**Kick-off: collaborative robot arm with gripper and stand**

Small assembly and packing firms want a robot that works beside their people without a fence and moves between jobs. We will build a six-axis collaborative robot arm with a vacuum gripper, delivered on its own stand.

**Volume and cost:** 6,000 a year. Factory cost should stay under €6,500 with gripper and stand, without the control box.

**Arm**
- Payload 5 kg at the tool face, gripper included; reach 850 mm from the base axis.
- Every joint turns ±360° at 180°/s.
- Returns to a taught point within 0.05 mm.
- At most 23 kg with its cable, so that two people can move it easily.
- Measures force and torque at the tool in all directions, to 50 N and 10 N m.
- If power fails, the stretched, loaded arm must hold. People must still be able to push it off someone by hand.
- Indoor use with dust and splashes, IP54.

**It must fit**
- Our control box: 48 V, 570 W at most.
- Tool face ISO 9409-1-50-4-M6. Grippers use an eight-pin M8 plug at 24 V and up to 1.5 A.
- Customers' mounting plates: four M8 on a 132 mm circle, two 8 mm dowels 124 mm apart.

**Stand and first job**
- The arm's foot is 800 to 1,000 mm above the floor, on at most 1 × 1 m. It may be anchored.
- It holds two totes, 376 × 200 mm at the rim and 100 mm high, up to 10 kg each. The gripper moves 43 mm balls of 45 g between them.

**Our shop:** we make precision machinery in light alloys. We have no gravity dies and can't heat-treat castings, and our deburring tumbler takes pieces up to 300 mm.

---

**What the shoulder has to carry**

The stretched arm sets the sizes. I choose 425 mm for the upper arm and 392.2 mm for the forearm. That is 817 mm to the first wrist axis, and the wrist adds 99.7 mm, so 850 mm is reached with the arm slightly bent. The tool face can stand √(99.7² + 99.6²) = 141 mm from the first wrist axis, so at full stretch the payload alone puts 5 × 9.81 × 0.958 = 47 N m on the shoulder. With the arm's own weight I estimate 115 N m. The elbow sees about 45 N m. Wrist 1 sees 49 N × 0.141 m = 7 N m from a load at the tool face, and about 9 with its own links.

The repeatability target rules out ordinary planetary gears: 3 arc minutes of backlash is 0.74 mm at 850 mm. I take strain wave gears of 101:1. At 180°/s, or 30 rpm, the motor turns at 3,030 rpm and generates 35 V, which leaves 13 V of the supply for its losses.

**Two joint sizes, not one or six**

Each joint is a module: motor, gear, bearings, brake and drive board on one hollow axis. Six tailored sizes would multiply the tooling. One size for all is cheapest to tool, but the large motor, gear and output bearing weigh 2.0 kg against 0.5 kg for the small set. Three large wrists would add 4.5 kg, which takes the arm past 25 kg and adds about 37 N m at the shoulder. So there are two sizes, three joints of each.

| | Large | Small |
|---|---|---|
| Motor | 76 × 26 mm, 1.5 N m | 50 × 16 mm, 0.3 N m |
| Lasting joint torque | 1.5 × 101 × 0.8 = 121 N m | 14 N m, set by the gear |
| Peak, limited by the controller | 150 N m | 28 N m |

The elbow needs three times what a small module gives for long, so it gets a large one. A crossed roller bearing takes each output's tilt, and two preloaded ball bearings carry the motor shaft. Motors, gears and bearings are bought.

Each housing is a tee: the joint runs through the barrel, and a port at right angles carries a neighbouring link. Milling a large one from solid would start with a 5 kg block, and we need 18,000 a year. Die-cast A380 is the answer to the cost aim. It asks for 1.3° of draft in the main rooms and about 0.5 mm of stock or more on the machined seats. The lids are moulded in PC-ABS.

**A brake that holds and yet gives way**

A catch that locked the motor shaft solidly would have to stop the rotor, which alone holds about 3 J at top speed, and nobody could push the arm away. Instead the catch drops between the three arms of a thin steel star, which is squeezed between two friction linings on the shaft. Only the star stops dead, with 0.06 J; the rotor slips to rest.

In the base and the shoulder, three disc springs press with 165 N. At a friction of 0.4 the clutch slips at 2 × 0.4 × 165 × 0.01325 = 1.75 N m. At the linings' least friction of 0.3 it still holds 133 N m at the joint, against the 115 needed. The catch may have to wait for the next arm of the star. That is up to 120°/101 = 1.2° at the joint, or 20 mm of sinking at full stretch before the clutch starts to brake.

The elbow gets softer disc springs, 0.4 mm thick instead of 0.5, which press with 82 N. With 165 N its brake would slip only at 260 N m, the gear's friction included, and I estimate that this would stress the cast bend beyond it to 180 MPa, against a least yield of 165. With 82 N it slips at about 130 N m, or 146 at the linings' highest friction of 0.45, below the controller's peak of 150, and at the least friction it still holds 133 × 82 / 165 = 66 N m against its 45. These springs are blackened and the others zinc-plated, because in the shoulder they would let the arm sink.

**Seams that come apart**

Between a large port's shoulder and the barrel there is only 5.8 mm at the tightest point, so a circle of axial screws can't be reached. I use face teeth drawn together by a two-piece vee clamp. At 150 N m the twenty teeth, 43 mm out on average, carry 3.5 kN, and their 30° flanks push the seam apart with up to 6.0 kN. Two M5 screws at 4 kN each, wedged at 30°, close it with about π × 4 / tan 38.5° = 16 kN. The clamps are turned from 7075 as whole rings and slit.

Even the narrower clamped seam is 96 mm across, too bulky for a 75 mm wrist. There a rim slides over a spigot and six radial M3 screws hold it. One screw stands off the pitch, so the seam closes in one position only.

The arm tubes are drawn 6063, bonded to turned 6061 ends. At 150 N m the upper tube's bored end sees about 8 MPa, so stiffness matters more than strength, and the wall is 4 mm. A pin and keyway at each end keep the joint axes parallel.

The bend beyond the elbow has a curved inside that no straight die core can leave, and we have no gravity die. It is sand cast in A356 on one bent core, then tempered by an outside firm before machining. The casting's order must name the temper, T6, and the least yield of 165 MPa.

**Wires through every joint**

Slip rings would need to carry up to 12 A at the inner joints. The joints turn only one turn each way, so four fine-stranded wires run loose through a tube in each hollow shaft, 13 mm clear at its narrowest in the large joints and 8 mm in the small. They are held at both ends, so that no twist reaches a plug. The tube turns with the output and carries the second encoder ring, so the controller reads the joint itself as well as the motor.

**The tool flange**

The tool plate has the ISO pattern. Behind it, three 10 × 7 mm spokes in 7075 carry strain gauges for all six loads. A 0.1 mm gap closes under overload, so the plate lands on the rim. The tool board feeds the M8 socket with 12 or 24 V at 1.5 A. Gripper and cup are bought.

**The stand**

A welded frame of this size would be shipped mostly as air. I choose bolted 45 mm slotted profiles. Two 90 × 90 mm posts carry the arm from an anchored 15 mm floor plate; a tipping moment of 150 N m pulls each of two anchors with 150 / 0.16 / 2 = 470 N. Two lower rails, 301 mm apart, carry the totes by their rims. Plates longer than 300 mm don't fit the tumbler, so their edges are chamfered. The profiles' inner slots are brushed by hand after sawing.

**Assembly and service**

Motor, gear and output go into a housing from the front; brake, boards and encoders follow from the lid end. The wave generator goes in after the rigid ring. The feeds are tied inside the arm tubes before the ends are bonded. The arm is then built outward from the base, the lids close once it is wired, and the gripper goes on last. Under a lid, the board and the brake's wear parts come off without opening the gear.

**Check against the brief**

- **Payload, 5 kg at the tool face:** not yet shown; 121 N m lasting is only 5% above the estimated 115. The links must be weighed and the motor tested warm; if that margin goes, the shoulder needs a stronger motor. Only 35 N m of peak torque is left for acceleration at full stretch. A full 5 kg centred 212 mm out, where the ball hangs, would ask 18 N m of wrist 1 with its own links, more than its lasting 14, and would use up the shoulder's margin too.
- **Reach, 850 mm:** met, 917 mm in the arm's plane.
- **Speed, 180°/s:** the motors and the voltage allow it; with full load at full stretch it is to be tested against the 570 W. One loaded shoulder takes about 115 × 3.14 / 0.8 = 450 W before the motor's own losses, so several large joints can't all do this at once.
- **±360°:** missed at the elbow, where the links meet at about ±160°, and at the shoulder, where the elbow would strike the stand's posts as it passes below. Neither has a cheap cure, so I ask the buyer: can the jobs do without full turns at these two joints? No joint has hard stops, so the controller must keep the arm off itself and the stand. The life of the twisted wires isn't proved and needs an endurance test.
- **0.05 mm repeatability:** to be tested.
- **Mass, 23 kg:** met, 20.6 kg, and under 22 with all 6 m of its cable.
- **Holding without power:** met by calculation, with 16% in hand at the least friction, or 10% if the disc springs are also 5% weak. The gear's friction, left out here, adds to that.
- **Pushing by hand:** missed close in, elsewhere to be tested. At full stretch it takes about 260 / 0.958 = 270 N sideways and (260 + 115) / 0.958 = 390 N upward with the payload, and more closer in: at the elbow (260 + 115) / 0.425 = 880 N upward, too much for a helper. A push up at the tool face folds the elbow first, at about (130 + 45) / 0.533 = 330 N, and wrist 1 at about 350 N. At a friction of 0.45 all these forces grow by up to an eighth. Each large joint needs a sealed hand lift for its catch, which frees the brake without power; how it reaches the catch through the housing is still to be worked out. That leaves at most (260 − 1.75 × 101 + 115) / 0.425 = 470 N upward at the elbow, like lifting 48 kg. That is too much for one helper, so how two can share it must be worked out and tested, and as a freed arm can sink, they must bear it first.
- **Force sensing and IP54:** to be tested.
- **Control box:** met in voltage, 48 V. One loaded shoulder leaves 570 − 450 = 120 W for the motor's own losses and all other loads, so the controller must limit every move; that the power suffices isn't shown until this is tested.
- **Tool face, tool plug and base pattern:** met, with four M6 on 50 mm, eight pins at 24 V and 1.5 A, and four M8 on 132 mm with dowels 124 mm apart.
- **Stand:** met in height and area; the foot is at 900 mm, on about 830 × 890 mm including the cable gland. The totes' bodies, drawn 300 mm wide, have 1 mm of play between the rails and must be measured; their 10 kg load is to be tested. At 0.8 bar the cup pulls about π × 8² × 0.08 = 16 N against the ball's 0.44 N; its seal on the ball is to be tried out.
- **Cost:** not shown; the €6,500 must be checked by costing before release. Two module sizes, die-cast housings and bolted profiles serve it.

One weak spot remains. In the cast bend's clamp groove I estimate 135 MPa at peak torque, against a least yield of 165 after tempering. That is too little in hand for a casting, so the bend's strength is missed. The neck behind the groove is drawn 4.5 mm thicker than in the turned ends, 7 mm at the elbow and 7.5 at the forearm, but no sum shows that this is enough. Its stress must be worked out, the neck thickened further where needed, with room left for the wires, and the bend then tested. The tempering must also be priced.

To the buyer: the model that follows doesn't yet contain the hand lifts for the catches, and its bend isn't yet shown to be strong enough. Both hold up its release, because people could otherwise be hurt.

design.py (build123d, millimetres) builds the pieces and their assembly, and ends with product, the parts list, where each made piece names the folder of its shop programs. Its other words: bodies: what moves as one, the first standing still; joins: how the copies of a body hold; joints: a tree, each at 0 in the pose drawn; stops: copies that meet at the end of a range; couples: gears, screws, belts and cables; springs: their two ends; order: each copy with the way it comes from, and how far; show: about six seconds of the product at work; stands: false if it is held, hung or bolted down; mounted: what a wall, door or bench holds; yearly: how many are made in a year; spec: the ratings, loads, sizes and flows of such a product; drives: what moves each axis; tools: tool points with their payload; harnesses: wires and cables with their ends, holds and runs, cut to length. Part 1 of 3:

FILE: design.py
"""Six-axis collaborative arm, 5 kg and 850 mm, with a vacuum gripper, on a stand of slotted profiles."""
from functools import cache
from math import cos, dist, hypot, radians, sin, tan
from types import SimpleNamespace as Sizes

from build123d import *


# ---- Axes
SHOULDER_HEIGHT, UPPER_ARM, FOREARM = 162.5, 425, 392.2
SHOULDER_OFFSET, ELBOW_OFFSET = 137.8, 131.1
WRIST_1, WRIST_2, WRIST_3 = 133.3 - SHOULDER_OFFSET + ELBOW_OFFSET, 99.7, 99.6
AXES = ("base", "shoulder", "elbow", "wrist 1", "wrist 2", "wrist 3")
POSE = (-82, -144, -57.5, -91, 97, 165)  # the controller's angles
TRAVEL, RATIO = 360, 101

# ---- Clamped seams: heights count from the mating plane into each flange
WIDE = Sizes(r=57.5, tip=46, neck=43, bore=40.5, teeth=20)
NARROW = Sizes(r=48, tip=36.5, neck=33.5, bore=30.5, teeth=16)
FLANK, RIDGE, SHOULDER, NECK_ROOT = 30, 3.2, 6.5, 0.9
TOOTH_HALF, KEY_TOOTH_HALF = 2.6, 3.6  # the teeth centre the seam without a spigot
KEY_HOLLOW_HALF = KEY_TOOTH_HALF + 0.6  # the key tooth only picks the position: its flanks stand 0.3 clear, and the equal teeth bear
TOOTH_TIP, HOLLOW_FACE, TOOTH_ROOT = -0.8, -0.9, 1.1
CLAMP_HALF_WIDTH, CLAMP_GAP, CLAMP_SEAT, CLAMP_SLOT, CLAMP_SCREW_OUT = 6, 1.2, 7, 9, 5
RING_UNDER, RING_PROUD, RING_STRETCH, RING_PRESS = 1, 0.3, 0.021, 0.15

# ---- Screwed seams: heights count from the front of the housing whose output they hold
WRIST_R, RIM_R, SPIGOT_R = 37.5, 36, 33
RIM_GAP, RIM_ROOT, SPIGOT_END, SEAM_SCREW_AT, SEAM_TAP = 0.5, 8, 8, 4, 6
# The last screw stands off the pitch, so that a seam closes in one position only
SEAM_SCREWS = (30, 90, 150, 210, 270, 340)  # all countersunk
SLIDE_RING = 1

# ---- Joint modules: the origin lies where axis and port cross, +z toward the lid, +x toward the port
LARGE = Sizes(
    name="Large", r=58.5, port_r=WIDE.r, front=-59.5, blend=5, rim_z=41, rim_slope=19,
    lid_top=75, lid_round=11, lid_wall=2.4, post_r=49, post_d=6.5, posts=(45, 135, 225, 315),
    # gear, motor and bearings
    wall_r=54.5, gear_r=55, seat=-14.5, web=6.3, sleeve_r=41.5, back=20.5, back_wall=4, deck=28,
    plate=5, brim=3, outer_w=16, race_r=44, spline_z=-52.5, spline_w=12, spline_r=42.5, flex_r=31.5,
    screw=4, gear_circle=50.5, gear_screws=range(0, 360, 30), gear_screw=30,
    out_circle=36, out_screws=[22.5 * k for k in range(16)], out_screw=30, out_web=12, out_r=50, seal_r=56, seal_w=5,
    stator_r=38, stack=(-10, 16), winding=3.5, rotor_r=22,
    bearing="6805", shaft_r=12.5, bearing_r=18.5, bearing_w=7, front_bearing=-19.5, shaft_bore=9, shaft_seal=(16, 4), nose_seal=(14, 4),
    tube_r=8.5, tube_bore=7.5, tube_bearing="F6703", tube_bearing_r=11.5, tube_hub=6.5, encoder_r=19, catch_r=31, lead_r=33, lead_d=6.5,
    star_root=15, star_arm=5.5, lining_bore=11.5, clutch_r=16.3, circlip=1.2, groove_r=10.45,
    disc=Sizes(outer=31.7, bore=22.4, thick=0.5, free=1.2, stack=2, newtons=165),
    board_r=53, board_hole=20, notch=(44, 20), cover_r=21, bush=Sizes(wall=1, flange_r=11, length=6),
    plugs={"J1": (31, 13), "J2": (33, -13), "J3": (-31, -11), "J4": (-33, 9), "J5": (-16, 32), "J6": (-15, -31)})
SMALL = Sizes(
    name="Small", r=38.25, port_r=WRIST_R, front=-47, blend=5, rim_z=23, rim_slope=24,
    lid_top=55, lid_round=9, lid_wall=2, post_r=28.5, post_d=6.5, posts=(60, 180, 300),
    # gear, motor and bearings
    wall_r=35, gear_r=35, seat=-19, web=5, sleeve_r=28, back=5, back_wall=3, deck=11.5,
    plate=3, brim=2, outer_w=10, race_r=27, spline_z=-44.5, spline_w=7, spline_r=25, flex_r=18,
    screw=3, gear_circle=31.5, gear_screws=range(30, 390, 60), gear_screw=20,
    out_circle=22, out_screws=range(0, 360, 45), out_screw=20, out_web=9, out_r=SPIGOT_R, seal_r=36, seal_w=3,
    stator_r=25, stack=(-15, 1), winding=3, rotor_r=14.5,
    bearing="6803", shaft_r=8.5, bearing_r=13, bearing_w=5, front_bearing=-23, shaft_bore=5.5, shaft_seal=(11.5, 3), nose_seal=(10, 3),
    tube_r=5, tube_bore=4.5, tube_bearing="F6700", tube_bearing_r=7.5, tube_hub=3, encoder_r=12, catch_r=20, lead_r=21, lead_d=4.5,
    star_root=11, star_arm=4, lining_bore=8.5, clutch_r=12.3, circlip=1, groove_r=6.7,
    disc=Sizes(outer=23.7, bore=14.3, thick=0.3, free=0.75, stack=1.2, newtons=33),
    board_r=32.3, board_hole=13, notch=(27, 14), cover_r=13, bush=Sizes(wall=0.5, flange_r=6.5, length=5.5),
    plugs={"J1": (20.5, 9), "J2": (20, -9), "J3": (-18.5, -13), "J4": (-24, 9.5), "J5": (-12.5, 17.5)})
MODULES = (LARGE, LARGE, LARGE, SMALL, SMALL, SMALL)
OUT_SEAM = SHOULDER + SLIDE_RING - LARGE.front
PORT_SEAM, BEND_SEAM, FOREARM_SEAM = SHOULDER_OFFSET - OUT_SEAM, ELBOW_OFFSET - OUT_SEAM, 83
SHORT_PORT, LONG_PORT = WRIST_2 + SMALL.front, WRIST_1 + SMALL.front
SAND_STOCK, DIE_STOCK, DRAFT, CAST_WALL = 1.5, 0.5, 1.3, 4.5
SEAL_LAND, SEAL_STOP = 3, 1  # an output flange's rim behind the gear's face, and the lip behind a shaft seal
BEARING_LIP, PILOT, LID_GAP, LID_CROWN, LID_TAPER, BEAD, POCKET_R = 2, 1.5, 0.5, 2, 4, 3.2, 3.5
POCKET_FLARE, POCKET_DRAFT = 10, 6  # a lid screw's pocket widens outward and upward
LABEL_PAD = Sizes(wide=20, high=28, proud=0.4)  # on the long side of a wrist's lid
GASKET, GASKET_FITTED = 3, 2  # closed-cell EPDM foam behind the lid's skirt
FIT, BOND, LEAD_IN = 0.025, 0.03, 0.5  # radial play of a pilot and of a bonded seat; chamfer
TUBE_PRESS, TUBE_HUB_WALL = 0.02, 4  # a cable tube's radial interference in the hub of its output flange
GROUND_FIT, PLATE_PLAY, TUBE_BOND = 0.015, 0.08, 0.08  # radial play of the gear's rings, of a bearing plate, and in a tube's bored seat

# ---- Brake, encoders and board: heights above a housing's deck
# The bare stainless star slips between two linings, bonded to keyed plates. The bearing below is sealed, and the lower plate flings off what it may lose.
# At a friction of 0.4 a large clutch slips at 1.75 N m, which holds 177 N m at the joint, or 260 with the gear's friction; the elbow's at 0.87, 88 and 130; the wrist's at 0.26, 26 and 40.
# At the linings' least friction of 0.3, and with no help from the gear, the shoulder holds 133 N m; the stretched arm with its payload asks 115.
CLUTCH_Z, CLUTCH_PLATE, LINING, STAR, SPRING_GAP = 0.5, 1, 0.6, 1.2, 1
# Three disc springs in series work on the flat of their curve, at 1050 MPa (wrist 560): 0.3 of tolerance or wear changes their force by 5%
DISCS = 3
# The elbow's are thinner, so that its brake slips before the cast bend yields: 690 MPa, and the same 0.3 takes up to 9% of their force
ELBOW_DISC = Sizes(outer=31.7, bore=22.4, thick=0.4, free=1.05, stack=2, newtons=82)
STAR_Z = CLUTCH_Z + CLUTCH_PLATE + LINING
DISC_Z = STAR_Z + STAR + LINING + CLUTCH_PLATE
CAM_STEP, CLUTCH_STEP, SHAFT_FLAT = 1, 1.5, 0.5  # the seats of cam and clutch, under the bearings' radius; depth of their flats
# The star is light and its arms are springs: stopped dead from 3030 rpm (0.06 J), a large one strikes the catch with 430 N and bends to 900 MPa, of 1400
STAR_ARMS, STAR_TIP, STAR_BLEND = 3, 2.2, 3
ENCODER_Z, ENCODER, AIR_GAP, BOARD = 9, 3.6, 0.5, 1.6
READER_SIDE, READER, READER_INSET = 3, 0.9, 2.3  # DFN-8
BOARD_Z = ENCODER_Z + ENCODER + AIR_GAP + READER
BOARD_TOP = BOARD_Z + BOARD
OUTPUT_ENCODER_Z, SET_SCREW, SET_SCREW_AT = BOARD_TOP + READER + AIR_GAP, 5, 240
LOWER_STANDOFF, COVER, COVER_ARM, COVER_EYE, UPPER_STANDOFF = 8, 1.5, 6, 8.5, 10
COVER_Z = BOARD_TOP + LOWER_STANDOFF
COVER_TOP = COVER_Z + COVER
TUBE_BEARING_W, BEARING_FLANGE, FLANGE_OUT = 4, 0.8, 0.75
TUBE_TOP = COVER_TOP + BEARING_FLANGE
CAP, CAP_LIP, CAP_SCREWS = 2.6, 0.5, (90, 270)
TIE_BAR, TIE_EYE, TIE_EYE_HIGH, CAP_BRIDGE, CAP_BRIDGE_HIGH = 2.2, 2, 3.2, 3.5, 5  # closed eyes for ties 2.5 wide
LID_SEAT = COVER_TOP + UPPER_STANDOFF
# A post with such an eye is screwed and pegged to the board behind its notch; face, back and peg count from the screw
TIE_POST = Sizes(high=13, wide=5, face=2.5, back=4.5, eye_z=9.7, peg_at=3.3, peg_d=1.5, inset=3.5)
GUARD, GUARD_WALL, GUARD_PRESS = 22, 0.5, 0.15  # a stiff sleeve takes the motor's leads past the star and through the board's open slot
CATCH_D, CATCH_COLLAR_D, CATCH_COLLAR, CATCH_STEM, CATCH_LIFT = 4, 9, 3.5, 22, 3.8
# The catch runs in a hardened drill bush, DIN 179 A 4 x 8, whose mouth is just under the star: a blow bends the nose to 90 MPa and presses the casting with 60
GUIDE_D, GUIDE, GUIDE_TOP, GUIDE_PRESS = 7, 8, 1.5, 0.02
CATCH_NOSE, CATCH_STROKE, CATCH_BOSS_R, CATCH_ROOT = GUIDE, CATCH_LIFT - GUIDE_TOP, 6, 0.5
# The solenoid's wide bore lets it stand 0.37 off the catch's guide; its bush, the board's holes and the posts stray 0.3 at most
SOLENOID, SOLENOID_BORE, SOLENOID_BUSH, RESIDUAL_GAP = 22, 4.5, 7, 0.2
# 0.8 N lifted and 0.3 N dropped: at top speed the catch falls its whole 2.3 mm in one gap of the star
# From there the solenoid pulls with 1.1 N cold and 0.73 N at 80 C, against 0.34 N of spring and weight; the drive first eases the star off the catch
CATCH_SPRING = Sizes(wire=0.4, outer=5.6, coils=7, free=9.6, fitted=6)

# ---- Base and tubes
BASE_R, BASE_FOOT, BASE_ROOM_R, BASE_ROOF = 75.5, 16, 53, 77
BASE_SEAM = SHOULDER_HEIGHT - OUT_SEAM
BASE_BOLT_R, BASE_BOLTS, BASE_SEAT, BASE_POCKET_R, BASE_POCKET_FLARE = 66, (45, 135, 225, 315), 14, 7.5, 35
BASE_DOWEL_R, INLET_Z, INLET_R, INLET_SEAT, EARTH_R = 62, 11, 74, 20, 46.5
BASE_DOWEL, DOWEL_DEPTH = 8, 10
# One dowel locates the base in a hole; the other only clocks it, in a slot that points at that hole
DOWEL_HOLE_AT, DOWEL_SLOT_AT, DOWEL_SLOT, DOWEL_SLOT_WIDE = (0, BASE_DOWEL_R), (0, -BASE_DOWEL_R), 10, BASE_DOWEL + 2 * GROUND_FIT
UPPER_TUBE = Sizes(seam=WIDE, r=43, wall=4, flare=23, butt=32, spigot=25, key=180)
FORE_TUBE = Sizes(seam=NARROW, r=WRIST_R, wall=2.5, flare=20, butt=28, spigot=20, key=90)
FLARE_LAND, FLARE_ROUND, WRIST_COLLAR = 3.5, 14, 2
# Each tube is bored at both ends, and one keyway through it clocks a pin in each spigot, which makes the joints' axes parallel
TUBE_SKIM, KEY_PIN, KEY_PIN_LENGTH, KEY_PIN_AT, KEYWAY = 0.5, 3, 6, 8, 0.9
NECK_RIB, CAST_SHOULDER = 4.5, 7  # the cast counterpart's necks are so much thicker behind their teeth, and its shoulders so thick
MOUNT, MOUNT_AT = 4, 40  # cable tie mounts in the tubes
UPPER_TUBE.seat, FORE_TUBE.seat = (t.r - t.wall + TUBE_SKIM for t in (UPPER_TUBE, FORE_TUBE))
UPPER_TUBE.length = UPPER_ARM - 2 * (PORT_SEAM + UPPER_TUBE.butt)
FORE_TUBE.length = FOREARM - FOREARM_SEAM - FORE_TUBE.butt - SHORT_PORT - WRIST_COLLAR

# ---- Sensing flange: heights from the tool face, which is ISO 9409-1-50-4-M6
FACE_R, FACE_RECESS_R, FACE_RECESS, FACE_CIRCLE, FACE_HOLES, FACE_PROUD = 31.5, 15.75, 6, 25, (45, 135, 225, 315), 6.5
TOOL_TOP = WRIST_3 + SMALL.front
SPIDER_Z, LEDGE_Z, TOOL_BOARD_Z, SOCKET_Z = 15, 22, 27, 32
OVERLOAD_GAP = 0.1  # tilted by 45 N m or pushed with 5 kN, the tool plate lands on the spider's rim
TOOL_PLATE = SPIDER_Z - OVERLOAD_GAP
FACE_TAP, FACE_PIN, HUB_DOWEL_R, HUB_DEPTH = 8.5, 7, 9.5, 6.1
SPIDER_R, SPIDER_RIM_R, HUB_R, SPOKE, TOOL_CIRCLE, HUB_CIRCLE = 33.5, 25, 13, 10, 28.5, 8
LEAF_AT, LEAF, LEAF_SPAN, LEAF_SLOT, SPOKE_ROUND = 22, 1.5, 18, 3, 2.5
GAUGE_AT, GAUGE, GAUGE_FOIL, GAUGE_LEADS = 15.7, 4, 0.2, 20.5
SPOKES, EARS, SPIDER_SCREWS = (0, 120, 240), (60, 180, 300), range(30, 390, 60)
TOOL_PLUGS = {"J1": (-18, 0), "J2": (10, 0), "J3": (13.5, 11.5), "J4": (2, 19), "J5": (2, -19)}
TIE_POST_AT = 3.8

# ---- Gripper: depths under the tool face
COUPLING, GRIPPER_HEAD, GRIPPER_END, GRIPPER_SIDE, GRIPPER_TURN, GRIPPER_CIRCLE = 14, 14, 105, 57, 30, 33
COUPLING_GRIP, GRIPPER_LAMP, GRIPPER_FLUTES, GRIPPER_SEAM = 5, 43, 68, 92
STEM_R, STEM_END, FITTING, BALL_AT, BALL_R = 8, 168, 10, 212, 21.35

# ---- Stand: its floor plate is anchored
GRID, STAND_TOP, RAIL_TOP, THICK_PLATE, PLATE, BRACKET = 45, 900, 590, 15, 5, 3
POST_X, POST_Y, SIDE_X, BIN_RAIL_X, SIDE_RAIL, BACK_RAIL, FRONT_RAIL = 67.5, -35, 315, 173, 540, 720, 734
BACK_Y = POST_Y - 1.5 * GRID
FRONT_Y = BACK_Y - GRID - SIDE_RAIL
POST, FOOT = STAND_TOP - 2 * THICK_PLATE, 20
SLOT_LIP, CORE_HOLE = 3, 6.8
EDGE_BREAK = 0.3  # round the long plates, the rails' open ends and the base's pockets; short plates are tumbled; neither is drawn
POST_SCREWS = [(x * (POST_X + GRID / 2), POST_Y + y * GRID / 2) for x in (-1, 1) for y in (-1, 1)]
TIE_HOLES = [(x * GRID, y * GRID / 2) for x in (-2, 2, -1, 1) for y in (-1, 1)]
STRAP_HOLES = [(k * GRID, 0) for k in range(3)]
CORNER_HOLES = [*STRAP_HOLES, (0, GRID)]
HANGER_HOLES = [(-2 * GRID, 0), (2 * GRID, 0), (-BIN_RAIL_X, GRID), (BIN_RAIL_X, GRID)]
BRACKET_BOLTS, BRACKET_HOLES, BRACKET_LIP, BRACKET_BEND = (-109, 109), (-163, -82, -27, 27, 82, 163), 22, 4
BRACKET_OUTLINE = [(169, -44), (169, -38), (274, 46), (274, 63), (262, 63), (259, 53), (243, 53), (243, 77), (258, 77), (258, 88), (224, 88),
                   (140, 22), (-140, 22), (-196, 67), (-241, 67), (-241, 52), (-259, 52), (-259, 81), (-227, 81), (-227, 88), (-274, 88),
                   (-274, 46), (-169, -38), (-169, -44)]
BIN_RIM, BIN_TOP, BIN_FLOOR, BIN_DEPTH, BIN_Y = (376, 200), (300, 178), (288, 164), 85, (-283, -487)


# ---- Shared features
def slope(angle):
    return tan(radians(angle))


def polar(r, angle):
    return r * cos(radians(angle)), r * sin(radians(angle))


def circle_of(r, angles, z=0):
    return [Pos(*polar(r, a), z) for a in angles]


def up(z):
    return Pos(0, 0, z)


FLIP = Rot(180, 0, 0)
PORT = Plane((0, 0, 0), x_dir=(0, 0, 1), z_dir=(1, 0, 0)).location


def half_section(points, rounds=()):
    """Sketch of (radius, height) points for a revolve about z; rounds are (corner number, radius)."""
    with BuildSketch(Plane.XZ) as section:
        Polygon(*points, align=None)
        for k, r in rounds:
            fillet(section.vertices().sort_by_distance((*points[k], 0))[0], r)
    return section.sketch


def turned(points, rounds=()):
    with BuildPart() as part:
        revolve(half_section(points, rounds), Axis.Z)
    return part.part


def ring(inner, outer, low, high):
    return turned([(inner, low), (outer, low), (outer, high), (inner, high)])


def drill(places, d, depth, point=False):
    """Holes that go down from each place; with a point they end in the drill's cone."""
    with Locations(*places):
        add(turned([(0, 0), (0, -depth - 0.18 * d * point), (d / 2, -depth), (d / 2, 0)]), mode=Mode.SUBTRACT)


def radial(r, angles, z):
    return [Rot(0, 0, a) * Pos(r, 0, z) * Rot(0, 90, 0) for a in angles]


def flared(r, flare):
    """A flared pocket round a screw at the origin, open toward +x: mouth, tangent point, tangent point, mouth."""
    x, y = polar(r, 90 + flare)
    dx, dy = polar(24, flare)
    return [(x + dx, y + dy), (x, y), (x, -y), (x + dx, -y - dy)]


def flared_plan(r, flare):
    a, b, c, d = flared(r, flare)
    with BuildSketch() as plan:
        with BuildLine():
            Polyline(c, d, a, b)
            ThreePointArc(b, (-r, 0), c)
        make_face()
    return plan.sketch


PITCH = {2: 0.4, 3: 0.5, 4: 0.7, 5: 0.8, 6: 1, 8: 1.25, 10: 1.5}


def tap(places, d, depth):
    """Blind tapped holes: the core hole runs on for two pitches."""
    drill(places, d, depth)
    drill(places, round(d - PITCH[d], 1), depth + 2 * PITCH[d], point=True)


def seam_outline(s, face):
    """From the rim of the mating face over the ridge to the foot of the shoulder."""
    return [(s.tip, face), (s.tip, RIDGE), (s.neck, RIDGE + (s.tip - s.neck) * slope(FLANK)), (s.neck, SHOULDER)]


def neck_rounds(k):
    """Both corners of a clamp's groove are round; k is the number of the first in its outline."""
    return [(k, NECK_ROOT), (k + 1, NECK_ROOT)]


def tooth_prisms(s, way, key_half):
    with BuildPart() as prisms:
        for k in range(s.teeth):
            half = TOOTH_HALF if k else key_half
            with BuildSketch(Plane.YZ.rotated((0, 0, 360 * k / s.teeth)).offset(s.bore - 2)):
                Polygon(*[(side * (half + way * z / slope(FLANK)), z) for side, z in ((-1, -1.2), (1, -1.2), (1, TOOTH_ROOT), (-1, TOOTH_ROOT))], align=None)
            extrude(amount=s.tip - s.bore + 4)
    return prisms.part


def tooth_gaps(s):
    with BuildPart() as gaps:
        add(ring(s.bore - 0.5, s.tip + 0.5, TOOTH_TIP - 0.2, TOOTH_ROOT))
        add(tooth_prisms(s, 1, KEY_TOOTH_HALF), mode=Mode.SUBTRACT)
    return gaps.part


def hollows(s):
    return tooth_prisms(s, -1, KEY_HOLLOW_HALF)


def seam_countersinks(place):
    with Locations(*[place * p for p in radial(RIM_R, SEAM_SCREWS, -SEAM_SCREW_AT)]):
        add(turned([(0, 0.5), (0, -3.5), (1.6, -3.5), (1.6, -1.3), (2.9, 0), (2.9, 0.5)]), mode=Mode.SUBTRACT)


# ---- Housings and lids
def rim_plane(j, lift=0):
    return Plane(up(j.rim_z + lift) * Rot(0, -j.rim_slope, 0))


def tee(j, low, high, reach):
    """Barrel and port, blended into each other."""
    with BuildPart() as body:
        add(Rot(0, 0, 180) * ring(0, j.r, low - 20, high + 20))
        add(PORT * ring(0, j.port_r, 0, reach + 20))
        fillet([e for e in body.edges() if e.geom_type not in (GeomType.LINE, GeomType.CIRCLE)], j.blend)
        with Locations((reach, 0, low)):
            Box(reach + 2 * j.r, 4 * j.r, high - low, align=(Align.MAX, Align.CENTER, Align.MIN), mode=Mode.INTERSECT)
    return body.part


def seal_stop(j):
    return j.spline_z + 1


def drive_bore(j):
    """Seats of output seal, gear, stator and rear bearing, from the front; the bearing is bonded, and takes the cam's thrust both ways."""
    c, rear, seat = LEAD_IN, j.deck - BEARING_LIP, j.bearing_r + GROUND_FIT
    return [(j.seal_r + 0.3, j.front), (j.seal_r, j.front + c), (j.seal_r, seal_stop(j)), (j.gear_r + 0.3, seal_stop(j)), (j.gear_r, seal_stop(j) + c),
            (j.gear_r, j.seat), (j.stator_r + c, j.seat), (j.stator_r, j.seat + c),
            (j.stator_r, j.stack[1]), (j.stator_r - 1, j.stack[1]), (j.stator_r - 1, j.back), (j.bearing_r + c, j.back),
            (seat, j.back + c), (seat, rear), (j.bearing_r - 1.5, rear), (j.bearing_r - 1.5, j.deck + 2)]


def drive_room(j, stock):
    """The drive's bore as cast."""
    t, gear, stator, bearing = slope(DRAFT), j.gear_r - stock, j.stator_r - 1 - stock / 2, j.bearing_r - 1.5 - stock
    mouth, lean = j.seal_r - stock, t * (seal_stop(j) - j.front)
    return turned([(0, j.front - stock), (mouth, j.front - stock), (mouth - lean, seal_stop(j) - stock), (gear - lean, seal_stop(j) - stock),
                   (gear - t * (j.seat - j.front), j.seat - stock), (stator, j.seat - stock),
                   (stator - t * (j.back - j.seat), j.back - stock), (bearing, j.back - stock), (bearing - 0.5, j.deck + stock), (0, j.deck + stock)],
                  [(4, 2 * stock), (6, 2 * stock)])


def lid_room(j, stock, top):
    """The room round and over the motor's sleeve, less the board's posts and the catch's boss."""
    t, floor, roof = slope(DRAFT), j.seat + j.web, j.back + j.back_wall
    hub = j.bearing_r + j.back_wall
    with BuildPart() as room:
        add(turned([(0, j.deck + stock), (hub, j.deck + stock), (hub + 0.5, roof), (j.sleeve_r, roof), (j.sleeve_r + t * (roof - floor), floor),
                    (j.wall_r - t * (j.rim_z - floor), floor), (j.wall_r + t * (top - j.rim_z), top), (0, top)], [(2, 1), (3, 2), (4, 1), (5, 1)]))
        high = j.deck + BOARD_Z + stock
        with Locations(*circle_of(j.post_r, j.posts)):
            add(turned([(0, floor - 1), (j.post_d / 2 + slope(1) * (high - floor), floor - 1), (j.post_d / 2, high), (0, high)]), mode=Mode.SUBTRACT)
        for a in j.posts if j is LARGE else ():  # ribs tie the tall posts to the wall
            crest = min(high, j.rim_z + slope(j.rim_slope) * polar(j.wall_r, a)[0]) - 2
            with BuildSketch(Plane(Rot(0, 0, a) * Pos(j.post_r + 5, 0, floor - 1))):
                Rectangle(10, j.post_d + 1.5)
            extrude(amount=crest - floor + 1, taper=1, mode=Mode.SUBTRACT)
        with Locations((0, -j.catch_r)):
            add(turned([(0, roof - 1), (CATCH_BOSS_R + 0.5, roof - 1), (CATCH_BOSS_R, j.deck + stock), (0, j.deck + stock)]), mode=Mode.SUBTRACT)
    return room.part


def port_room(j, port, stock):
    """The port as cast: it opens into the lid's room above the gear."""
    with BuildPart() as room:
        if j is LARGE:
            mouth, end = WIDE.bore - stock, port - TOOTH_TIP + stock
            add(PORT * turned([(0, 30), (mouth - slope(0.8) * (end - 30), 30), (mouth, end), (0, end)]))
        else:
            step, end = port - SPIGOT_END + stock, port - RIM_GAP + stock
            add(PORT * turned([(0, 14), (31.5 - slope(1) * (step - 14), 14), (31.5, step), (SPIGOT_R - stock - 0.3, step), (SPIGOT_R - stock + 0.1, end), (0, end)]))
        add(Rot(0, 0, 180) * ring(0, j.wall_r - 1.5, -2 * j.r, 2 * j.r), mode=Mode.SUBTRACT)
        add(Rot(0, 0, 180) * turned([(0, -2 * j.r), (j.r, -2 * j.r), (j.r, j.seat + j.web + 1), (0, j.seat + j.web + 7)]), mode=Mode.SUBTRACT)
    return room.part


def port_pocket(end):
    # A ring-shaped pocket behind the clamp cores out the large port
    t, inner, outer = slope(0.8) * (end - 15), WIDE.tip + DIE_STOCK + 0.1, WIDE.r - 3
    with BuildPart() as pocket:
        add(PORT * turned([(inner + t, 15), (outer - t, 15), (outer, end), (inner, end)]))
        add(Rot(0, 0, 180) * ring(0, LARGE.r - 0.2, -WIDE.r, WIDE.r), mode=Mode.SUBTRACT)
    return pocket.part


def housing_casting(j, port):
    stock = DIE_STOCK
    with BuildPart() as casting:
        add(tee(j, j.front - stock, j.lid_top, port + stock - (SHOULDER if j is LARGE else RIM_GAP)))
        split(bisect_by=rim_plane(j, stock), keep=Keep.BOTTOM)
        if j is LARGE:
            add(PORT * turned([(0, port - SHOULDER), (WIDE.tip + stock + 0.1, port - SHOULDER), (WIDE.tip + stock + 0.1, port - SHOULDER + stock),
                               (WIDE.tip + stock, port - TOOTH_TIP + stock), (0, port - TOOTH_TIP + stock)]))
            add(port_pocket(port - SHOULDER + stock), mode=Mode.SUBTRACT)
        add(ring(0, j.wall_r - 0.4, 0, j.deck + BOARD_Z + 2 * stock))
        for room in (lid_room(j, stock, j.lid_top), drive_room(j, stock), port_room(j, port, stock)):
            add(room, mode=Mode.SUBTRACT)
    return casting.part


def housing(j, port):
    with BuildPart() as part:
        add(housing_casting(j, port))
        split(bisect_by=Plane.XY.offset(j.front), keep=Keep.TOP)
        add(turned([(0, j.front), *drive_bore(j), (0, j.deck + 2)]), mode=Mode.SUBTRACT)
        # rim, deck and post tops
        add(ring(j.wall_r - 0.55, j.r + 8, 0, j.lid_top).split(rim_plane(j), Keep.TOP), mode=Mode.SUBTRACT)
        drill([up(j.deck + 3)], 2 * (j.bearing_r + j.back_wall + 1), 3)
        drill([Pos(0, -j.catch_r, j.deck + 3)], 2 * (CATCH_BOSS_R + 1), 3)
        drill(circle_of(j.post_r, j.posts, j.deck + BOARD_Z + 3), j.post_d + 0.5, 3)
        # port
        if j is LARGE:
            with Locations(PORT * up(port) * FLIP):
                add(turned([(0, -5), (j.r + 5, -5), (j.r + 5, SHOULDER), *seam_outline(WIDE, TOOTH_TIP)[::-1], (WIDE.bore, TOOTH_TIP),
                            (WIDE.bore, RIDGE), (0, RIDGE)], neck_rounds(3)), mode=Mode.SUBTRACT)
                add(tooth_gaps(WIDE), mode=Mode.SUBTRACT)
        else:
            with Locations(PORT * up(port)):
                add(turned([(0, 2), (0, -SPIGOT_END), *rim_outline(), (j.r + 5, -RIM_ROOT), (j.r + 5, 2)]), mode=Mode.SUBTRACT)
            seam_countersinks(PORT * up(port))
        tap(circle_of(j.post_r, j.posts, j.deck + BOARD_Z), 3, 6)
        drill(circle_of(j.gear_circle, j.gear_screws, j.seat + j.web + 1), j.screw, j.web + 1)
        drill([Pos(0, -j.catch_r, j.deck)], GUIDE_D - GUIDE_PRESS, j.deck - j.back)
        drill([Pos(0, j.lead_r, j.deck)], j.lead_d - GUARD_PRESS, j.deck - j.back)
    return part.part


def rim_outline():
    """The rim that takes a wrist's output, from the floor of its bore to its root outside."""
    return [(SPIGOT_R, -SPIGOT_END), (SPIGOT_R, -RIM_GAP - LEAD_IN), (SPIGOT_R + LEAD_IN, -RIM_GAP), (RIM_R, -RIM_GAP), (RIM_R, -RIM_ROOT)]


def make_large_housing():
    return housing(LARGE, PORT_SEAM)


def make_small_housing():
    return housing(SMALL, SHORT_PORT)


def make_long_housing():
    return housing(SMALL, LONG_PORT)


def lid_dome(j, inset):
    """Tapered wall, round shoulder and crowned top; the axis is shifted to the port so that the slanted rim is centred."""
    t, r, top = slope(LID_TAPER), j.r - 0.3 - inset, j.lid_top - inset
    edge = (r - t * (top - LID_CROWN - j.rim_z), top - LID_CROWN)
    with BuildPart() as dome:
        with BuildSketch(Plane.XZ) as section:
            with BuildLine():
                Polyline((0, top), (0, -5), (r + t * (j.rim_z + 5), -5), edge)
                TangentArc((0, top), edge, tangent=(1, 0))
            make_face()
            fillet(section.vertices().sort_by_distance((*edge, 0))[0], j.lid_round - inset)
        revolve(axis=Axis.Z)
    return Pos(j.r * t * slope(j.rim_slope), 0, 0) * dome.part


def lid_pockets(j, grow):
    r = POCKET_R + 0.75 * grow
    with BuildPart() as pockets:
        for a in j.posts:
            with BuildSketch(Plane(Rot(0, 0, a) * Pos(j.post_r, 0, j.deck + LID_SEAT + j.lid_wall - grow))):
                add(flared_plan(r, POCKET_FLARE))
            extrude(amount=20, taper=-POCKET_DRAFT)
    return pockets.part


def lid_outside(j):
    with BuildPart() as body:
        add(turned([(0, -5), (j.r + 1 + slope(1) * (j.rim_z + 5), -5), (j.r + 1 - slope(1) * (j.lid_top - j.rim_z), j.lid_top), (0, j.lid_top)]))
        split(bisect_by=rim_plane(j, LID_GAP + BEAD), keep=Keep.BOTTOM)
        add(lid_dome(j, 0))
        if j is SMALL:
            add(lid_dome(j, -LABEL_PAD.proud) & Pos(-j.r, 0, j.rim_z - j.r * slope(j.rim_slope)) * Box(20, LABEL_PAD.wide, 2 * LABEL_PAD.high))
        split(bisect_by=rim_plane(j, LID_GAP), keep=Keep.TOP)
        add(lid_pockets(j, 0), mode=Mode.SUBTRACT)
    return body.part


def lid_inside(j):
    with BuildPart() as room:
        add(ring(0, j.r - 0.2, -8, j.lid_top))  # rebate for the gasket
        split(bisect_by=rim_plane(j).offset(GASKET_FITTED), keep=Keep.BOTTOM)
        add(lid_dome(j, j.lid_wall))
        add(lid_pockets(j, j.lid_wall), mode=Mode.SUBTRACT)
        with Locations(*circle_of(j.post_r, j.posts, j.deck + LID_SEAT)):
            add(ring(0, 1.65, -1, j.lid_wall))
    return room.part


def lid(j):
    with BuildPart() as part:
        add(lid_outside(j))
        add(lid_inside(j), mode=Mode.SUBTRACT)
    return part.part


def gasket(j):
    with BuildPart() as part:
        with BuildSketch():
            for r, mode in ((j.r - 0.6, Mode.ADD), (j.wall_r - 0.8, Mode.SUBTRACT)):
                Ellipse(r / cos(radians(j.rim_slope)), r, mode=mode)
        extrude(amount=GASKET)  # squeezed by a third
    return part.part


# ---- Inside the joints
def output_outline(j):
    """Outside of the output flange, from its face to its back."""
    back = j.spline_z + SEAL_LAND
    if j is LARGE:
        lead = [(r, z - OUT_SEAM) for r, z in seam_outline(WIDE, HOLLOW_FACE)] + [(j.out_r - FIT, SHOULDER - OUT_SEAM)]
    else:
        lead = [(j.out_r - LEAD_IN, j.front - SPIGOT_END), (j.out_r - FIT, j.front - SPIGOT_END + LEAD_IN)]
    return lead + [(j.out_r - FIT, back - 0.8), (j.out_r - 0.4, back)]


def hub_end(j):
    return j.spline_z - j.out_web - j.tube_hub


def output_bores(j):
    """The recess for the screw heads and the hub, from the face; the pilot and the seats of seal and tube, from the back."""
    floor, recess, seal_r, seal_z = j.spline_z - j.out_web, j.out_circle + 4, j.nose_seal[0], j.spline_z - j.nose_seal[1]
    hub, end, seat = j.tube_r + TUBE_HUB_WALL, hub_end(j), j.tube_r - TUBE_PRESS
    return ([(recess, output_outline(j)[0][1]), (recess, floor), (hub, floor), (hub, end), (j.tube_bore + LEAD_IN, end), (j.tube_bore, end + LEAD_IN), (j.tube_bore, end + 1)],
            [(j.spline_r + 0.3, j.spline_z + SEAL_LAND), (j.spline_r, j.spline_z + SEAL_LAND - 0.3), (j.spline_r, j.spline_z), (seal_r + 0.3, j.spline_z),
             (seal_r, j.spline_z - 0.3), (seal_r, seal_z), (j.tube_r + LEAD_IN, seal_z), (seat, seal_z - LEAD_IN), (seat, end + 1)])


def output_flange(j):
    front, back = output_bores(j)
    with BuildPart() as part:
        revolve(half_section(output_outline(j) + back + front[::-1], neck_rounds(2) if j is LARGE else ()), Axis.Z)
        drill(circle_of(j.out_circle, j.out_screws, j.spline_z), j.screw + 0.4, j.out_web)
        if j is LARGE:
            add(up(-OUT_SEAM) * hollows(WIDE), mode=Mode.SUBTRACT)
        else:
            tap(radial(SPIGOT_R, SEAM_SCREWS, j.front - SEAM_SCREW_AT), 3, 4.8)
    return part.part


def bearing_plate_outlines(j):
    """Outside from the seal's end, outside from the motor's end, and the bore from the motor's end."""
    hub, r, c = j.bearing_r + 2.5, j.gear_r - PLATE_PLAY, LEAD_IN
    low, high, floor = j.front_bearing - SPRING_GAP - 0.5 - j.shaft_seal[1] - SEAL_STOP, j.front_bearing + j.bearing_w, j.front_bearing - SPRING_GAP
    return ([(hub - c, low), (hub, low + c), (hub, j.seat - j.plate), (r, j.seat - j.plate)],
            [(hub, high), (hub, j.seat), (r - c, j.seat), (r, j.seat - c)],
            [(j.bearing_r + c, high), (j.bearing_r, high - c), (j.bearing_r, floor), (j.shaft_seal[0] + 0.3, floor), (j.shaft_seal[0], floor - 0.3),
             (j.shaft_seal[0], low + SEAL_STOP), (j.shaft_r + 1, low + SEAL_STOP), (j.shaft_r + 1, low)])


def bearing_plate(j):
    """It floats until the gear's screws are tightened with the cam turning, so the gear centres the shaft."""
    front, back, bore = bearing_plate_outlines(j)
    with BuildPart() as part:
        revolve(half_section(front + back[::-1] + bore), Axis.Z)
        drill(circle_of(j.gear_circle, j.gear_screws, j.seat), j.screw + 0.4, j.plate)
    return part.part


def shaft_outlines(j):
    """From the nose, where a seal shuts the grease out of the bore, and from the encoder's end, each up to the rotor's collar."""
    r, c, nose, cam = j.shaft_r, 0.3, j.spline_z - j.nose_seal[1] + 1, j.spline_z + j.spline_w
    first, second, end = j.front_bearing + j.bearing_w, j.deck - BEARING_LIP - j.bearing_w, j.deck + ENCODER_Z + ENCODER
    land, hub = r - CLUTCH_STEP - FIT, circlips_z(j)[0] + j.circlip
    return ([(land - c, nose), (land, nose + c), (land, hub + 0.2), (r - CAM_STEP, hub + 0.8), (r - CAM_STEP, cam), (r - c, cam), (r, cam + 2 * c), (r, first),
             (r + 1.25, first), (r + 1.25, j.stack[0] - 1.5), (r + 2.5, j.stack[0] - 1.5)],
            [(land - c, end), (land, end - c), (land, j.deck + CLUTCH_Z),
             (r - 0.2, j.deck + CLUTCH_Z), (r, j.deck + CLUTCH_Z - 2 * c), (r, second), (r + 1.25 - BOND, second), (r + 1.25 - BOND, j.stack[0]), (r + 2.5, j.stack[0])])


def circlips_z(j):
    """One holds the cam on the motor shaft, and one the clutch."""
    return j.spline_z + 1, j.deck + DISC_Z + j.disc.stack


def circlip_grooves(j):
    cam, clutch = circlips_z(j)
    return (cam, cam + j.circlip + 0.1), (clutch - 0.1, clutch + j.circlip)


def motor_shaft(j):
    front, back = shaft_outlines(j)
    with BuildPart() as part:
        revolve(half_section([(j.shaft_bore, front[0][1]), *front, *back[::-1], (j.shaft_bore, back[0][1])]), Axis.Z)
        for low, high in circlip_grooves(j):
            add(ring(j.groove_r, j.shaft_r, low, high), mode=Mode.SUBTRACT)
        # two flats drive the cam, and two the clutch plates
        for step, low, length in ((CAM_STEP, j.spline_z, j.spline_w), (CLUTCH_STEP, j.deck + CLUTCH_Z, ENCODER_Z + ENCODER)):
            with Locations(*[Rot(0, 0, a) * Pos(j.shaft_r - step - SHAFT_FLAT, 0, low) for a in (0, 180)]):
                Box(3, 2 * j.shaft_r, length, align=(Align.MIN, Align.CENTER, Align.MIN), mode=Mode.SUBTRACT)
    return part.part


def flatted(r):
    with BuildSketch() as bore:
        Circle(r)
        Rectangle(2 * (r - SHAFT_FLAT), 3 * r, mode=Mode.INTERSECT)
    return bore.sketch


def clutch_plate(j):
    with BuildPart() as part:
        with BuildSketch():
            Circle(j.clutch_r)
            add(flatted(j.shaft_r - CLUTCH_STEP + 0.08), mode=Mode.SUBTRACT)
        extrude(amount=CLUTCH_PLATE)
    return part.part


def brake_star(j):
    tip = j.catch_r - CATCH_D / 2 - 0.6
    with BuildPart() as part:
        with BuildSketch() as star:
            Circle(j.star_root)
            with PolarLocations(0, STAR_ARMS, 180 / STAR_ARMS - 90):
                Polygon((j.star_root - 1, -j.star_arm / 2), (tip, -STAR_TIP / 2), (tip, STAR_TIP / 2), (j.star_root - 1, j.star_arm / 2), align=None)
            fillet([v for v in star.vertices() if hypot(v.X, v.Y) < tip], STAR_BLEND)
            fillet([v for v in star.vertices() if hypot(v.X, v.Y) > tip], 1)
            Circle(j.shaft_r - CLUTCH_STEP + 0.1, mode=Mode.SUBTRACT)
        extrude(amount=STAR)
    return part.part


def catch_outline():
    nose, stem, collar = CATCH_D / 2 - FIT, CATCH_D / 2 - 0.06, CATCH_COLLAR_D / 2
    return [(nose - 0.3, -CATCH_NOSE), (nose, 0.3 - CATCH_NOSE), (nose, 0), (collar, 0), (collar, CATCH_COLLAR), (stem, CATCH_COLLAR),
            (stem, CATCH_STEM - 0.3), (stem - 0.3, CATCH_STEM)]


def make_brake_catch():
    """The nose runs in its bush, the collar drops between the star's arms, and the soft low-carbon stem is the solenoid's armature."""
    with BuildPart() as part:
        revolve(half_section([(0, -CATCH_NOSE), *catch_outline(), (0, CATCH_STEM)], [(3, CATCH_ROOT), (6, CATCH_ROOT)]), Axis.Z)
    return part.part


def make_catch_spring():
    return ring(CATCH_SPRING.outer / 2 - CATCH_SPRING.wire, CATCH_SPRING.outer / 2, 0, CATCH_SPRING.fitted)


def cap_screw_places(j, z=0):
    return circle_of(j.tube_bearing_r + 2.8, CAP_SCREWS, z)


def cover_plate(j):
    """It carries the bearing of the cable tube, which centres it before the upper standoffs are tightened."""
    with BuildPart() as part:
        with BuildSketch() as plan:
            Circle(j.cover_r)
            with Locations(*[Rot(0, 0, a) * Pos(j.post_r / 2, 0) for a in j.posts]):
                Rectangle(j.post_r, COVER_ARM)
            with Locations(*circle_of(j.post_r, j.posts)):
                Circle(COVER_EYE / 2)
            fillet(plan.edges().filter_by(GeomType.LINE).vertices(), 2)
            Circle(j.tube_bearing_r, mode=Mode.SUBTRACT)
            with Locations(*circle_of(j.post_r, j.posts)):
                Circle(1.6, mode=Mode.SUBTRACT)
        extrude(amount=COVER)
        drill(cap_screw_places(j, COVER), 2, COVER)
    return part.part


def tie_post_place(j):
    return Pos(j.notch[0] - TIE_POST.inset, 0)


def tie_post_holes(place):
    """(x, y, diameter) for a post's screw and peg."""
    return [(*tuple((place * Pos(x, 0)).position)[:2], d) for x, d in ((0, 2.2), (-TIE_POST.peg_at, TIE_POST.peg_d + 0.1))]


def board_holes(j):
    """(x, y, diameter): cable tube, solenoid, tie post, standoffs."""
    return [(0, 0, j.board_hole), (0, -j.catch_r, SOLENOID_BUSH + 0.1), *tie_post_holes(tie_post_place(j)), *[(*polar(j.post_r, a), 3.2) for a in j.posts]]


def drive_board(j):
    with BuildPart() as part:
        with BuildSketch():
            Circle(j.board_r)
            with Locations((j.notch[0] + 10, 0)):  # the wires from the port come up here
                RectangleRounded(20, j.notch[1], 2, mode=Mode.SUBTRACT)
            with Locations((0, j.board_r)):  # the motor's leads swing out here, so the board comes off past their plug
                SlotCenterToCenter(2 * (j.board_r - j.lead_r), j.lead_d + 0.6, rotation=90, mode=Mode.SUBTRACT)
            for x, y, d in board_holes(j):
                with Locations((x, y)):
                    Circle(d / 2, mode=Mode.SUBTRACT)
        extrude(amount=BOARD)
    return part.part


def cable_tube(j):
    """It is pressed into the output flange through a guide, and its far end is then trued to 0.03 on the flange's pilot."""
    return ring(j.tube_bore, j.tube_r, hub_end(j) + 1, j.deck + TUBE_TOP)


def cap_r(j):
    return j.tube_bearing_r + 5.5


def cap_room(j):
    """Under the cap: the seat of the bearing's flange, the room over its inner ring, and the bore."""
    flange, land, bore = j.tube_bearing_r + FLANGE_OUT + 0.1, j.tube_bearing_r - 0.7, j.tube_bore - CAP_LIP
    return [(flange, 0), (flange, BEARING_FLANGE), (land, BEARING_FLANGE), (land, BEARING_FLANGE + 0.4), (bore, BEARING_FLANGE + 0.4)]


def cap_eye_at(j):
    return j.tube_bore - CAP_LIP + 0.1 + TIE_BAR + TIE_EYE / 2


def cap_eye(j):
    """The eye under the cap's bridge, and the window in its floor through which it is moulded."""
    with BuildPart() as eye:
        with BuildSketch(), Locations((cap_eye_at(j), 0)):
            Rectangle(TIE_EYE + 0.3, CAP_BRIDGE + 1)
        extrude(amount=CAP + TIE_EYE_HIGH, taper=3)
    return eye.part


def tube_cap(j):
    """It clamps the bearing's flange on the cover plate, keeps the wires off the turning tube's edge, and has the closed bridge that they are tied to."""
    bore = j.tube_bore - CAP_LIP
    with BuildPart() as part:
        revolve(half_section([*cap_room(j), (bore, CAP), (cap_r(j), CAP), (cap_r(j), 0)], [(5, 0.8)]), Axis.Z)
        with BuildSketch(Plane.XY.offset(CAP - 1)), Locations((cap_eye_at(j), 0)):
            RectangleRounded(TIE_EYE + 2 * TIE_BAR, CAP_BRIDGE, 0.6)
        extrude(amount=CAP_BRIDGE_HIGH + 1, taper=1)
        add(cap_eye(j), mode=Mode.SUBTRACT)
        drill(cap_screw_places(j, CAP), 2.2, CAP)
    return part.part


def make_large_tube_cap():
    return tube_cap(LARGE)


def make_small_tube_cap():
    return tube_cap(SMALL)


def make_large_clutch_plate():
    return clutch_plate(LARGE)


def make_small_clutch_plate():
    return clutch_plate(SMALL)


def make_large_lid():
    return lid(LARGE)


def make_small_lid():
    return lid(SMALL)


def make_large_gasket():
    return gasket(LARGE)


def make_small_gasket():
    return gasket(SMALL)


def make_large_output_flange():
    return output_flange(LARGE)


def make_small_output_flange():
    return output_flange(SMALL)


def make_large_bearing_plate():
    return bearing_plate(LARGE)


def make_small_bearing_plate():
    return bearing_plate(SMALL)


def make_large_motor_shaft():
    return motor_shaft(LARGE)


def make_small_motor_shaft():
    return motor_shaft(SMALL)


def make_large_brake_star():
    return brake_star(LARGE)


def make_small_brake_star():
    return brake_star(SMALL)


def make_large_cover_plate():
    return cover_plate(LARGE)


def make_small_cover_plate():
    return cover_plate(SMALL)


def make_large_drive_board():
    return drive_board(LARGE)


def make_small_drive_board():
    return drive_board(SMALL)


def make_large_cable_tube():
    return cable_tube(LARGE)


def make_small_cable_tube():
    return cable_tube(SMALL)


# ---- Base, tubes and elbow counterpart
def base_outline():
    top = BASE_SEAM - SHOULDER
    return [(BASE_R - LEAD_IN, 0), (BASE_R, LEAD_IN), (BASE_R, BASE_FOOT), (WIDE.r, top - 2), (WIDE.r, top)] + [(r, BASE_SEAM - z) for r, z in seam_outline(WIDE, TOOTH_TIP)[::-1]]


def make_base():
    # Mounting face: four M8 on a 132 mm circle and two 8 mm dowels
    with BuildPart() as part:
        revolve(half_section(base_outline() + [(WIDE.bore, BASE_SEAM - TOOTH_TIP), (WIDE.bore, BASE_ROOF), (BASE_ROOM_R, BASE_ROOF), (BASE_ROOM_R, 0)],
                             neck_rounds(5)), Axis.Z)
        add(up(BASE_SEAM) * FLIP * tooth_gaps(WIDE), mode=Mode.SUBTRACT)
        with BuildSketch(*[Plane(Rot(0, 0, k) * Pos(BASE_BOLT_R, 0, BASE_SEAT)) for k in BASE_BOLTS]):
            add(flared_plan(BASE_POCKET_R, BASE_POCKET_FLARE))
        extrude(amount=BASE_SEAM, mode=Mode.SUBTRACT)
        drill(circle_of(BASE_BOLT_R, BASE_BOLTS, BASE_SEAT), 8.5, BASE_SEAT)
        drill([Pos(*DOWEL_HOLE_AT) * FLIP], BASE_DOWEL, DOWEL_DEPTH, point=True)
        with BuildSketch(), Locations(DOWEL_SLOT_AT):
            SlotOverall(DOWEL_SLOT, DOWEL_SLOT_WIDE, rotation=90)
        extrude(amount=DOWEL_DEPTH, mode=Mode.SUBTRACT)
        tap([Pos(0, EARTH_R, BASE_ROOF) * FLIP], 4, 8)  # earth screw
        drill(radial(INLET_R + 2, [180], INLET_Z), INLET_SEAT, 2)
        drill(radial(BASE_R, [180], INLET_Z), 16, BASE_R - BASE_ROOM_R + 2)
    return part.part


def tube_end_outline(t):
    """From the shoulder over the flare to the end of the bonded spigot."""
    spigot = t.seat - TUBE_BOND
    return [(t.seam.r, SHOULDER), (t.seam.r, SHOULDER + FLARE_LAND), (t.r, t.flare), (t.r, t.butt), (spigot, t.butt),
            (spigot, t.butt + t.spigot - 1), (spigot - LEAD_IN, t.butt + t.spigot)]


def tube_end_bore(t):
    inner = min(t.r - t.wall - 2.5, t.seam.bore)
    step = [(t.seam.bore, t.flare - 8), (inner, t.flare - 4)] if inner < t.seam.bore else []
    return [(t.seam.bore, HOLLOW_FACE), *step, (inner, t.butt + t.spigot)]


def key_pin_place(t, butt):
    """The tip of the pin in a spigot."""
    return radial(t.seat + KEYWAY - 0.1, [t.key], butt + KEY_PIN_AT)[0]


def tube_end(t):
    # The spigot is bonded into the tube
    with BuildPart() as part:
        revolve(half_section(seam_outline(t.seam, HOLLOW_FACE) + tube_end_outline(t) + tube_end_bore(t)[::-1], [*neck_rounds(2), (6, FLARE_ROUND)]), Axis.Z)
        add(hollows(t.seam), mode=Mode.SUBTRACT)
        drill([key_pin_place(t, t.butt)], KEY_PIN, 10)
    return part.part


def make_upper_arm_end():
    return tube_end(UPPER_TUBE)


def make_forearm_end():
    return tube_end(FORE_TUBE)


def tube_seat(t):
    """From the tube's end inward."""
    return [(t.seat + 0.3, 0), (t.seat, LEAD_IN), (t.seat, t.spigot + 1), (t.r - t.wall, t.spigot + 2)]


def arm_tube(t):
    with BuildPart() as part:
        revolve(half_section([(t.r, 0), *tube_seat(t), *[(r, t.length - z) for r, z in tube_seat(t)[::-1]], (t.r, t.length)]), Axis.Z)
        Box(t.seat + KEYWAY, KEY_PIN + 2 * GROUND_FIT, t.length, align=(Align.MIN, Align.CENTER, Align.MIN), mode=Mode.SUBTRACT)
    return part.part

def make_upper_arm_tube():
    return arm_tube(UPPER_TUBE)


def make_forearm_tube():
    return arm_tube(FORE_TUBE)


SPIGOT_BORE_R = 28


def forearm_spigot_outlines():
    """From the wrist's end and from the tube's end, each up to the collar."""
    inner, end = FORE_TUBE.seat - TUBE_BOND, WRIST_COLLAR + FORE_TUBE.spigot
    return ([(SPIGOT_R - LEAD_IN, -SPIGOT_END), (SPIGOT_R - FIT, LEAD_IN - SPIGOT_END), (SPIGOT_R - FIT, 0), (WRIST_R, 0)],
            [(inner - LEAD_IN, end), (inner, end - 1), (inner, WRIST_COLLAR), (WRIST_R, WRIST_COLLAR)])


def make_forearm_spigot():
    front, back = forearm_spigot_outlines()
    with BuildPart() as part:
        revolve(half_section([(SPIGOT_BORE_R, front[0][1]), *front, *back[::-1], (SPIGOT_BORE_R, back[0][1])]), Axis.Z)
        drill(radial(SPIGOT_R, SEAM_SCREWS, -SEAM_SCREW_AT), 3, 6)
        drill([key_pin_place(FORE_TUBE, WRIST_COLLAR)], KEY_PIN, 10)
    return part.part


def bend_body(wall):
    """Loft through half circles that fan round the bend, from the elbow's shoulder to the forearm's; with a wall, the room inside."""
    x, z, wide, narrow = FOREARM_SEAM - SHOULDER, BEND_SEAM - SHOULDER, WIDE.r, NARROW.r
    circles = []
    for k in range(9):
        c, s = polar(1, 90 * k / 8)
        inside, outside = Vector(x - (x - wide) * c, 0, z - (z - narrow) * s), Vector(x - (x + wide) * c, 0, z - (z + narrow) * s)
        inward = (outside - inside).normalized() * wall
        inside, outside = inside + inward, outside - inward
        middle, side = (inside + outside) / 2, Vector(0, (inside - outside).length / 2, 0)
        circles.append(Face(Wire([Edge.make_three_point_arc(inside, middle + side, outside), Edge.make_line(outside, inside)])))
    with BuildPart() as body:
        loft(circles)
        mirror(about=Plane.XZ)
        if wall:
            split(bisect_by=Plane.XY.offset(z - CAST_SHOULDER), keep=Keep.BOTTOM)
            split(bisect_by=Plane.YZ.offset(x - CAST_SHOULDER), keep=Keep.BOTTOM)
    return body.part


BEND_ENDS = ((WIDE, up(BEND_SEAM) * FLIP), (NARROW, PORT * up(FOREARM_SEAM) * FLIP))


def bend_bore(s):
    """From the teeth inward, past the thickened neck."""
    return [(s.bore, TOOTH_TIP), (s.bore, TOOTH_ROOT + 0.4), (s.bore - NECK_RIB, RIDGE), (s.bore - NECK_RIB, SHOULDER + CAST_SHOULDER + 1)]


def make_elbow_counterpart():
    with BuildPart() as part:
        add(bend_body(0))
        for s, place in BEND_ENDS:
            with Locations(place):
                add(turned([(0, TOOTH_TIP), *seam_outline(s, TOOTH_TIP), (s.tip, SHOULDER), (s.tip, SHOULDER + 1), (0, SHOULDER + 1)], neck_rounds(3)))
                add(turned([(0, TOOTH_TIP), *bend_bore(s), (0, bend_bore(s)[-1][1])]), mode=Mode.SUBTRACT)
                add(tooth_gaps(s), mode=Mode.SUBTRACT)
        add(bend_body(CAST_WALL), mode=Mode.SUBTRACT)
    return part.part


# ---- Clamps and rings
def clamp_groove(s):
    """(radius, half width) at the mouth and at the floor of the vee, whose faces lie on both flanges."""
    return [(r, RIDGE + (s.tip - r) * slope(FLANK)) for r in (s.neck + 0.6, s.tip + 0.3)]


def clamp_screw_places(s, y, outward=0):
    return [Pos(side * (s.tip + CLAMP_SCREW_OUT + outward), y, 0) * Rot(-90, 0, 0) for side in (-1, 1)]


def clamp_half(s, side):
    (bore, mouth), (floor, flat) = clamp_groove(s)
    outer, w = s.r - RING_UNDER, CLAMP_HALF_WIDTH
    with BuildPart() as part:
        revolve(half_section([(bore, -w), (outer, -w), (outer, w), (bore, w), (bore, mouth), (floor, flat), (floor, -flat), (bore, -mouth)]), Axis.Z)
        split(bisect_by=Plane((0, side * CLAMP_GAP / 2, 0), z_dir=(0, side, 0)), keep=Keep.TOP)
        if side > 0:
            with BuildSketch(*map(Plane, clamp_screw_places(s, CLAMP_SEAT, 5))):
                SlotCenterToCenter(10, CLAMP_SLOT)
            extrude(amount=s.r, mode=Mode.SUBTRACT)
            drill(clamp_screw_places(s, CLAMP_SEAT), 5.3, CLAMP_SEAT)
        else:
            tap(clamp_screw_places(s, -CLAMP_GAP / 2), 5, 10.5)
    return part.part


def make_wide_clamp():
    return clamp_half(WIDE, 1)


def make_wide_tapped_clamp():
    return clamp_half(WIDE, -1)


def make_narrow_clamp():
    return clamp_half(NARROW, 1)


def make_narrow_tapped_clamp():
    return clamp_half(NARROW, -1)


def flat_ring(inner, outer, low, high):
    """Rubber band at its free size: it is stretched over its seat, and both edges press on the faces beside it."""
    inner, low, high = round(inner * (1 - RING_STRETCH), 1), low - RING_PRESS, high + RING_PRESS
    return turned([(inner, low), (outer, low), (outer, high), (inner, high)], [(1, 0.4), (2, 0.4)])


def make_wide_flat_ring():
    return flat_ring(WIDE.r - RING_UNDER, WIDE.r + RING_PROUD, -SHOULDER, SHOULDER)


def make_narrow_flat_ring():
    return flat_ring(NARROW.r - RING_UNDER, NARROW.r + RING_PROUD, -SHOULDER, SHOULDER)


def make_wrist_flat_ring():
    return flat_ring(RIM_R, WRIST_R + RING_PROUD, -RIM_ROOT, -SLIDE_RING)


def make_slide_ring():
    """It lies between the flat ring and the housing that turns against it."""
    return ring(RIM_R + 0.1, WRIST_R, -SLIDE_RING, 0)


WEAR_RING = 2.5
WEAR_OUTLINE = [(LARGE.seal_r - 0.15, WEAR_RING), (LARGE.seal_r - 0.15, 0), (LARGE.r - 0.5, 0), (LARGE.r - 0.5, -SLIDE_RING)]


def make_wear_ring():
    """Its spigot lies in a large housing's mouth, and the flat ring runs on its flange and holds it there."""
    return turned([*WEAR_OUTLINE, (LARGE.out_r + 1, -SLIDE_RING), (LARGE.out_r + 1, WEAR_RING)])


FOAM = 0.8  # squeezed into the 0.5 mm beside a clamp


def make_wide_clamp_seal():
    return ring(WIDE.tip + 3, WIDE.r - 1.5, 0, FOAM)


def make_narrow_clamp_seal():
    return ring(NARROW.tip + 3, NARROW.r - 1.5, 0, FOAM)


# ---- Sensing flange
def tool_housing_bores():
    """From the wrist's end and from the tool's end, each up to the ledge."""
    step = TOOL_TOP - SPIGOT_END
    return ([(r, z + TOOL_TOP) for r, z in rim_outline()[2::-1]] + [(SPIGOT_R - 1, step), (SPIGOT_R - 1, TOOL_BOARD_Z), (SPIDER_RIM_R, TOOL_BOARD_Z)],
            [(SPIDER_R + LEAD_IN, FACE_PROUD), (SPIDER_R, FACE_PROUD + LEAD_IN), (SPIDER_R, LEDGE_Z), (SPIDER_RIM_R, LEDGE_Z)])


SOCKET_FACE_R, SOCKET_FLAT = 36.2, 8  # the socket's flat runs from the seam to so far past its axis
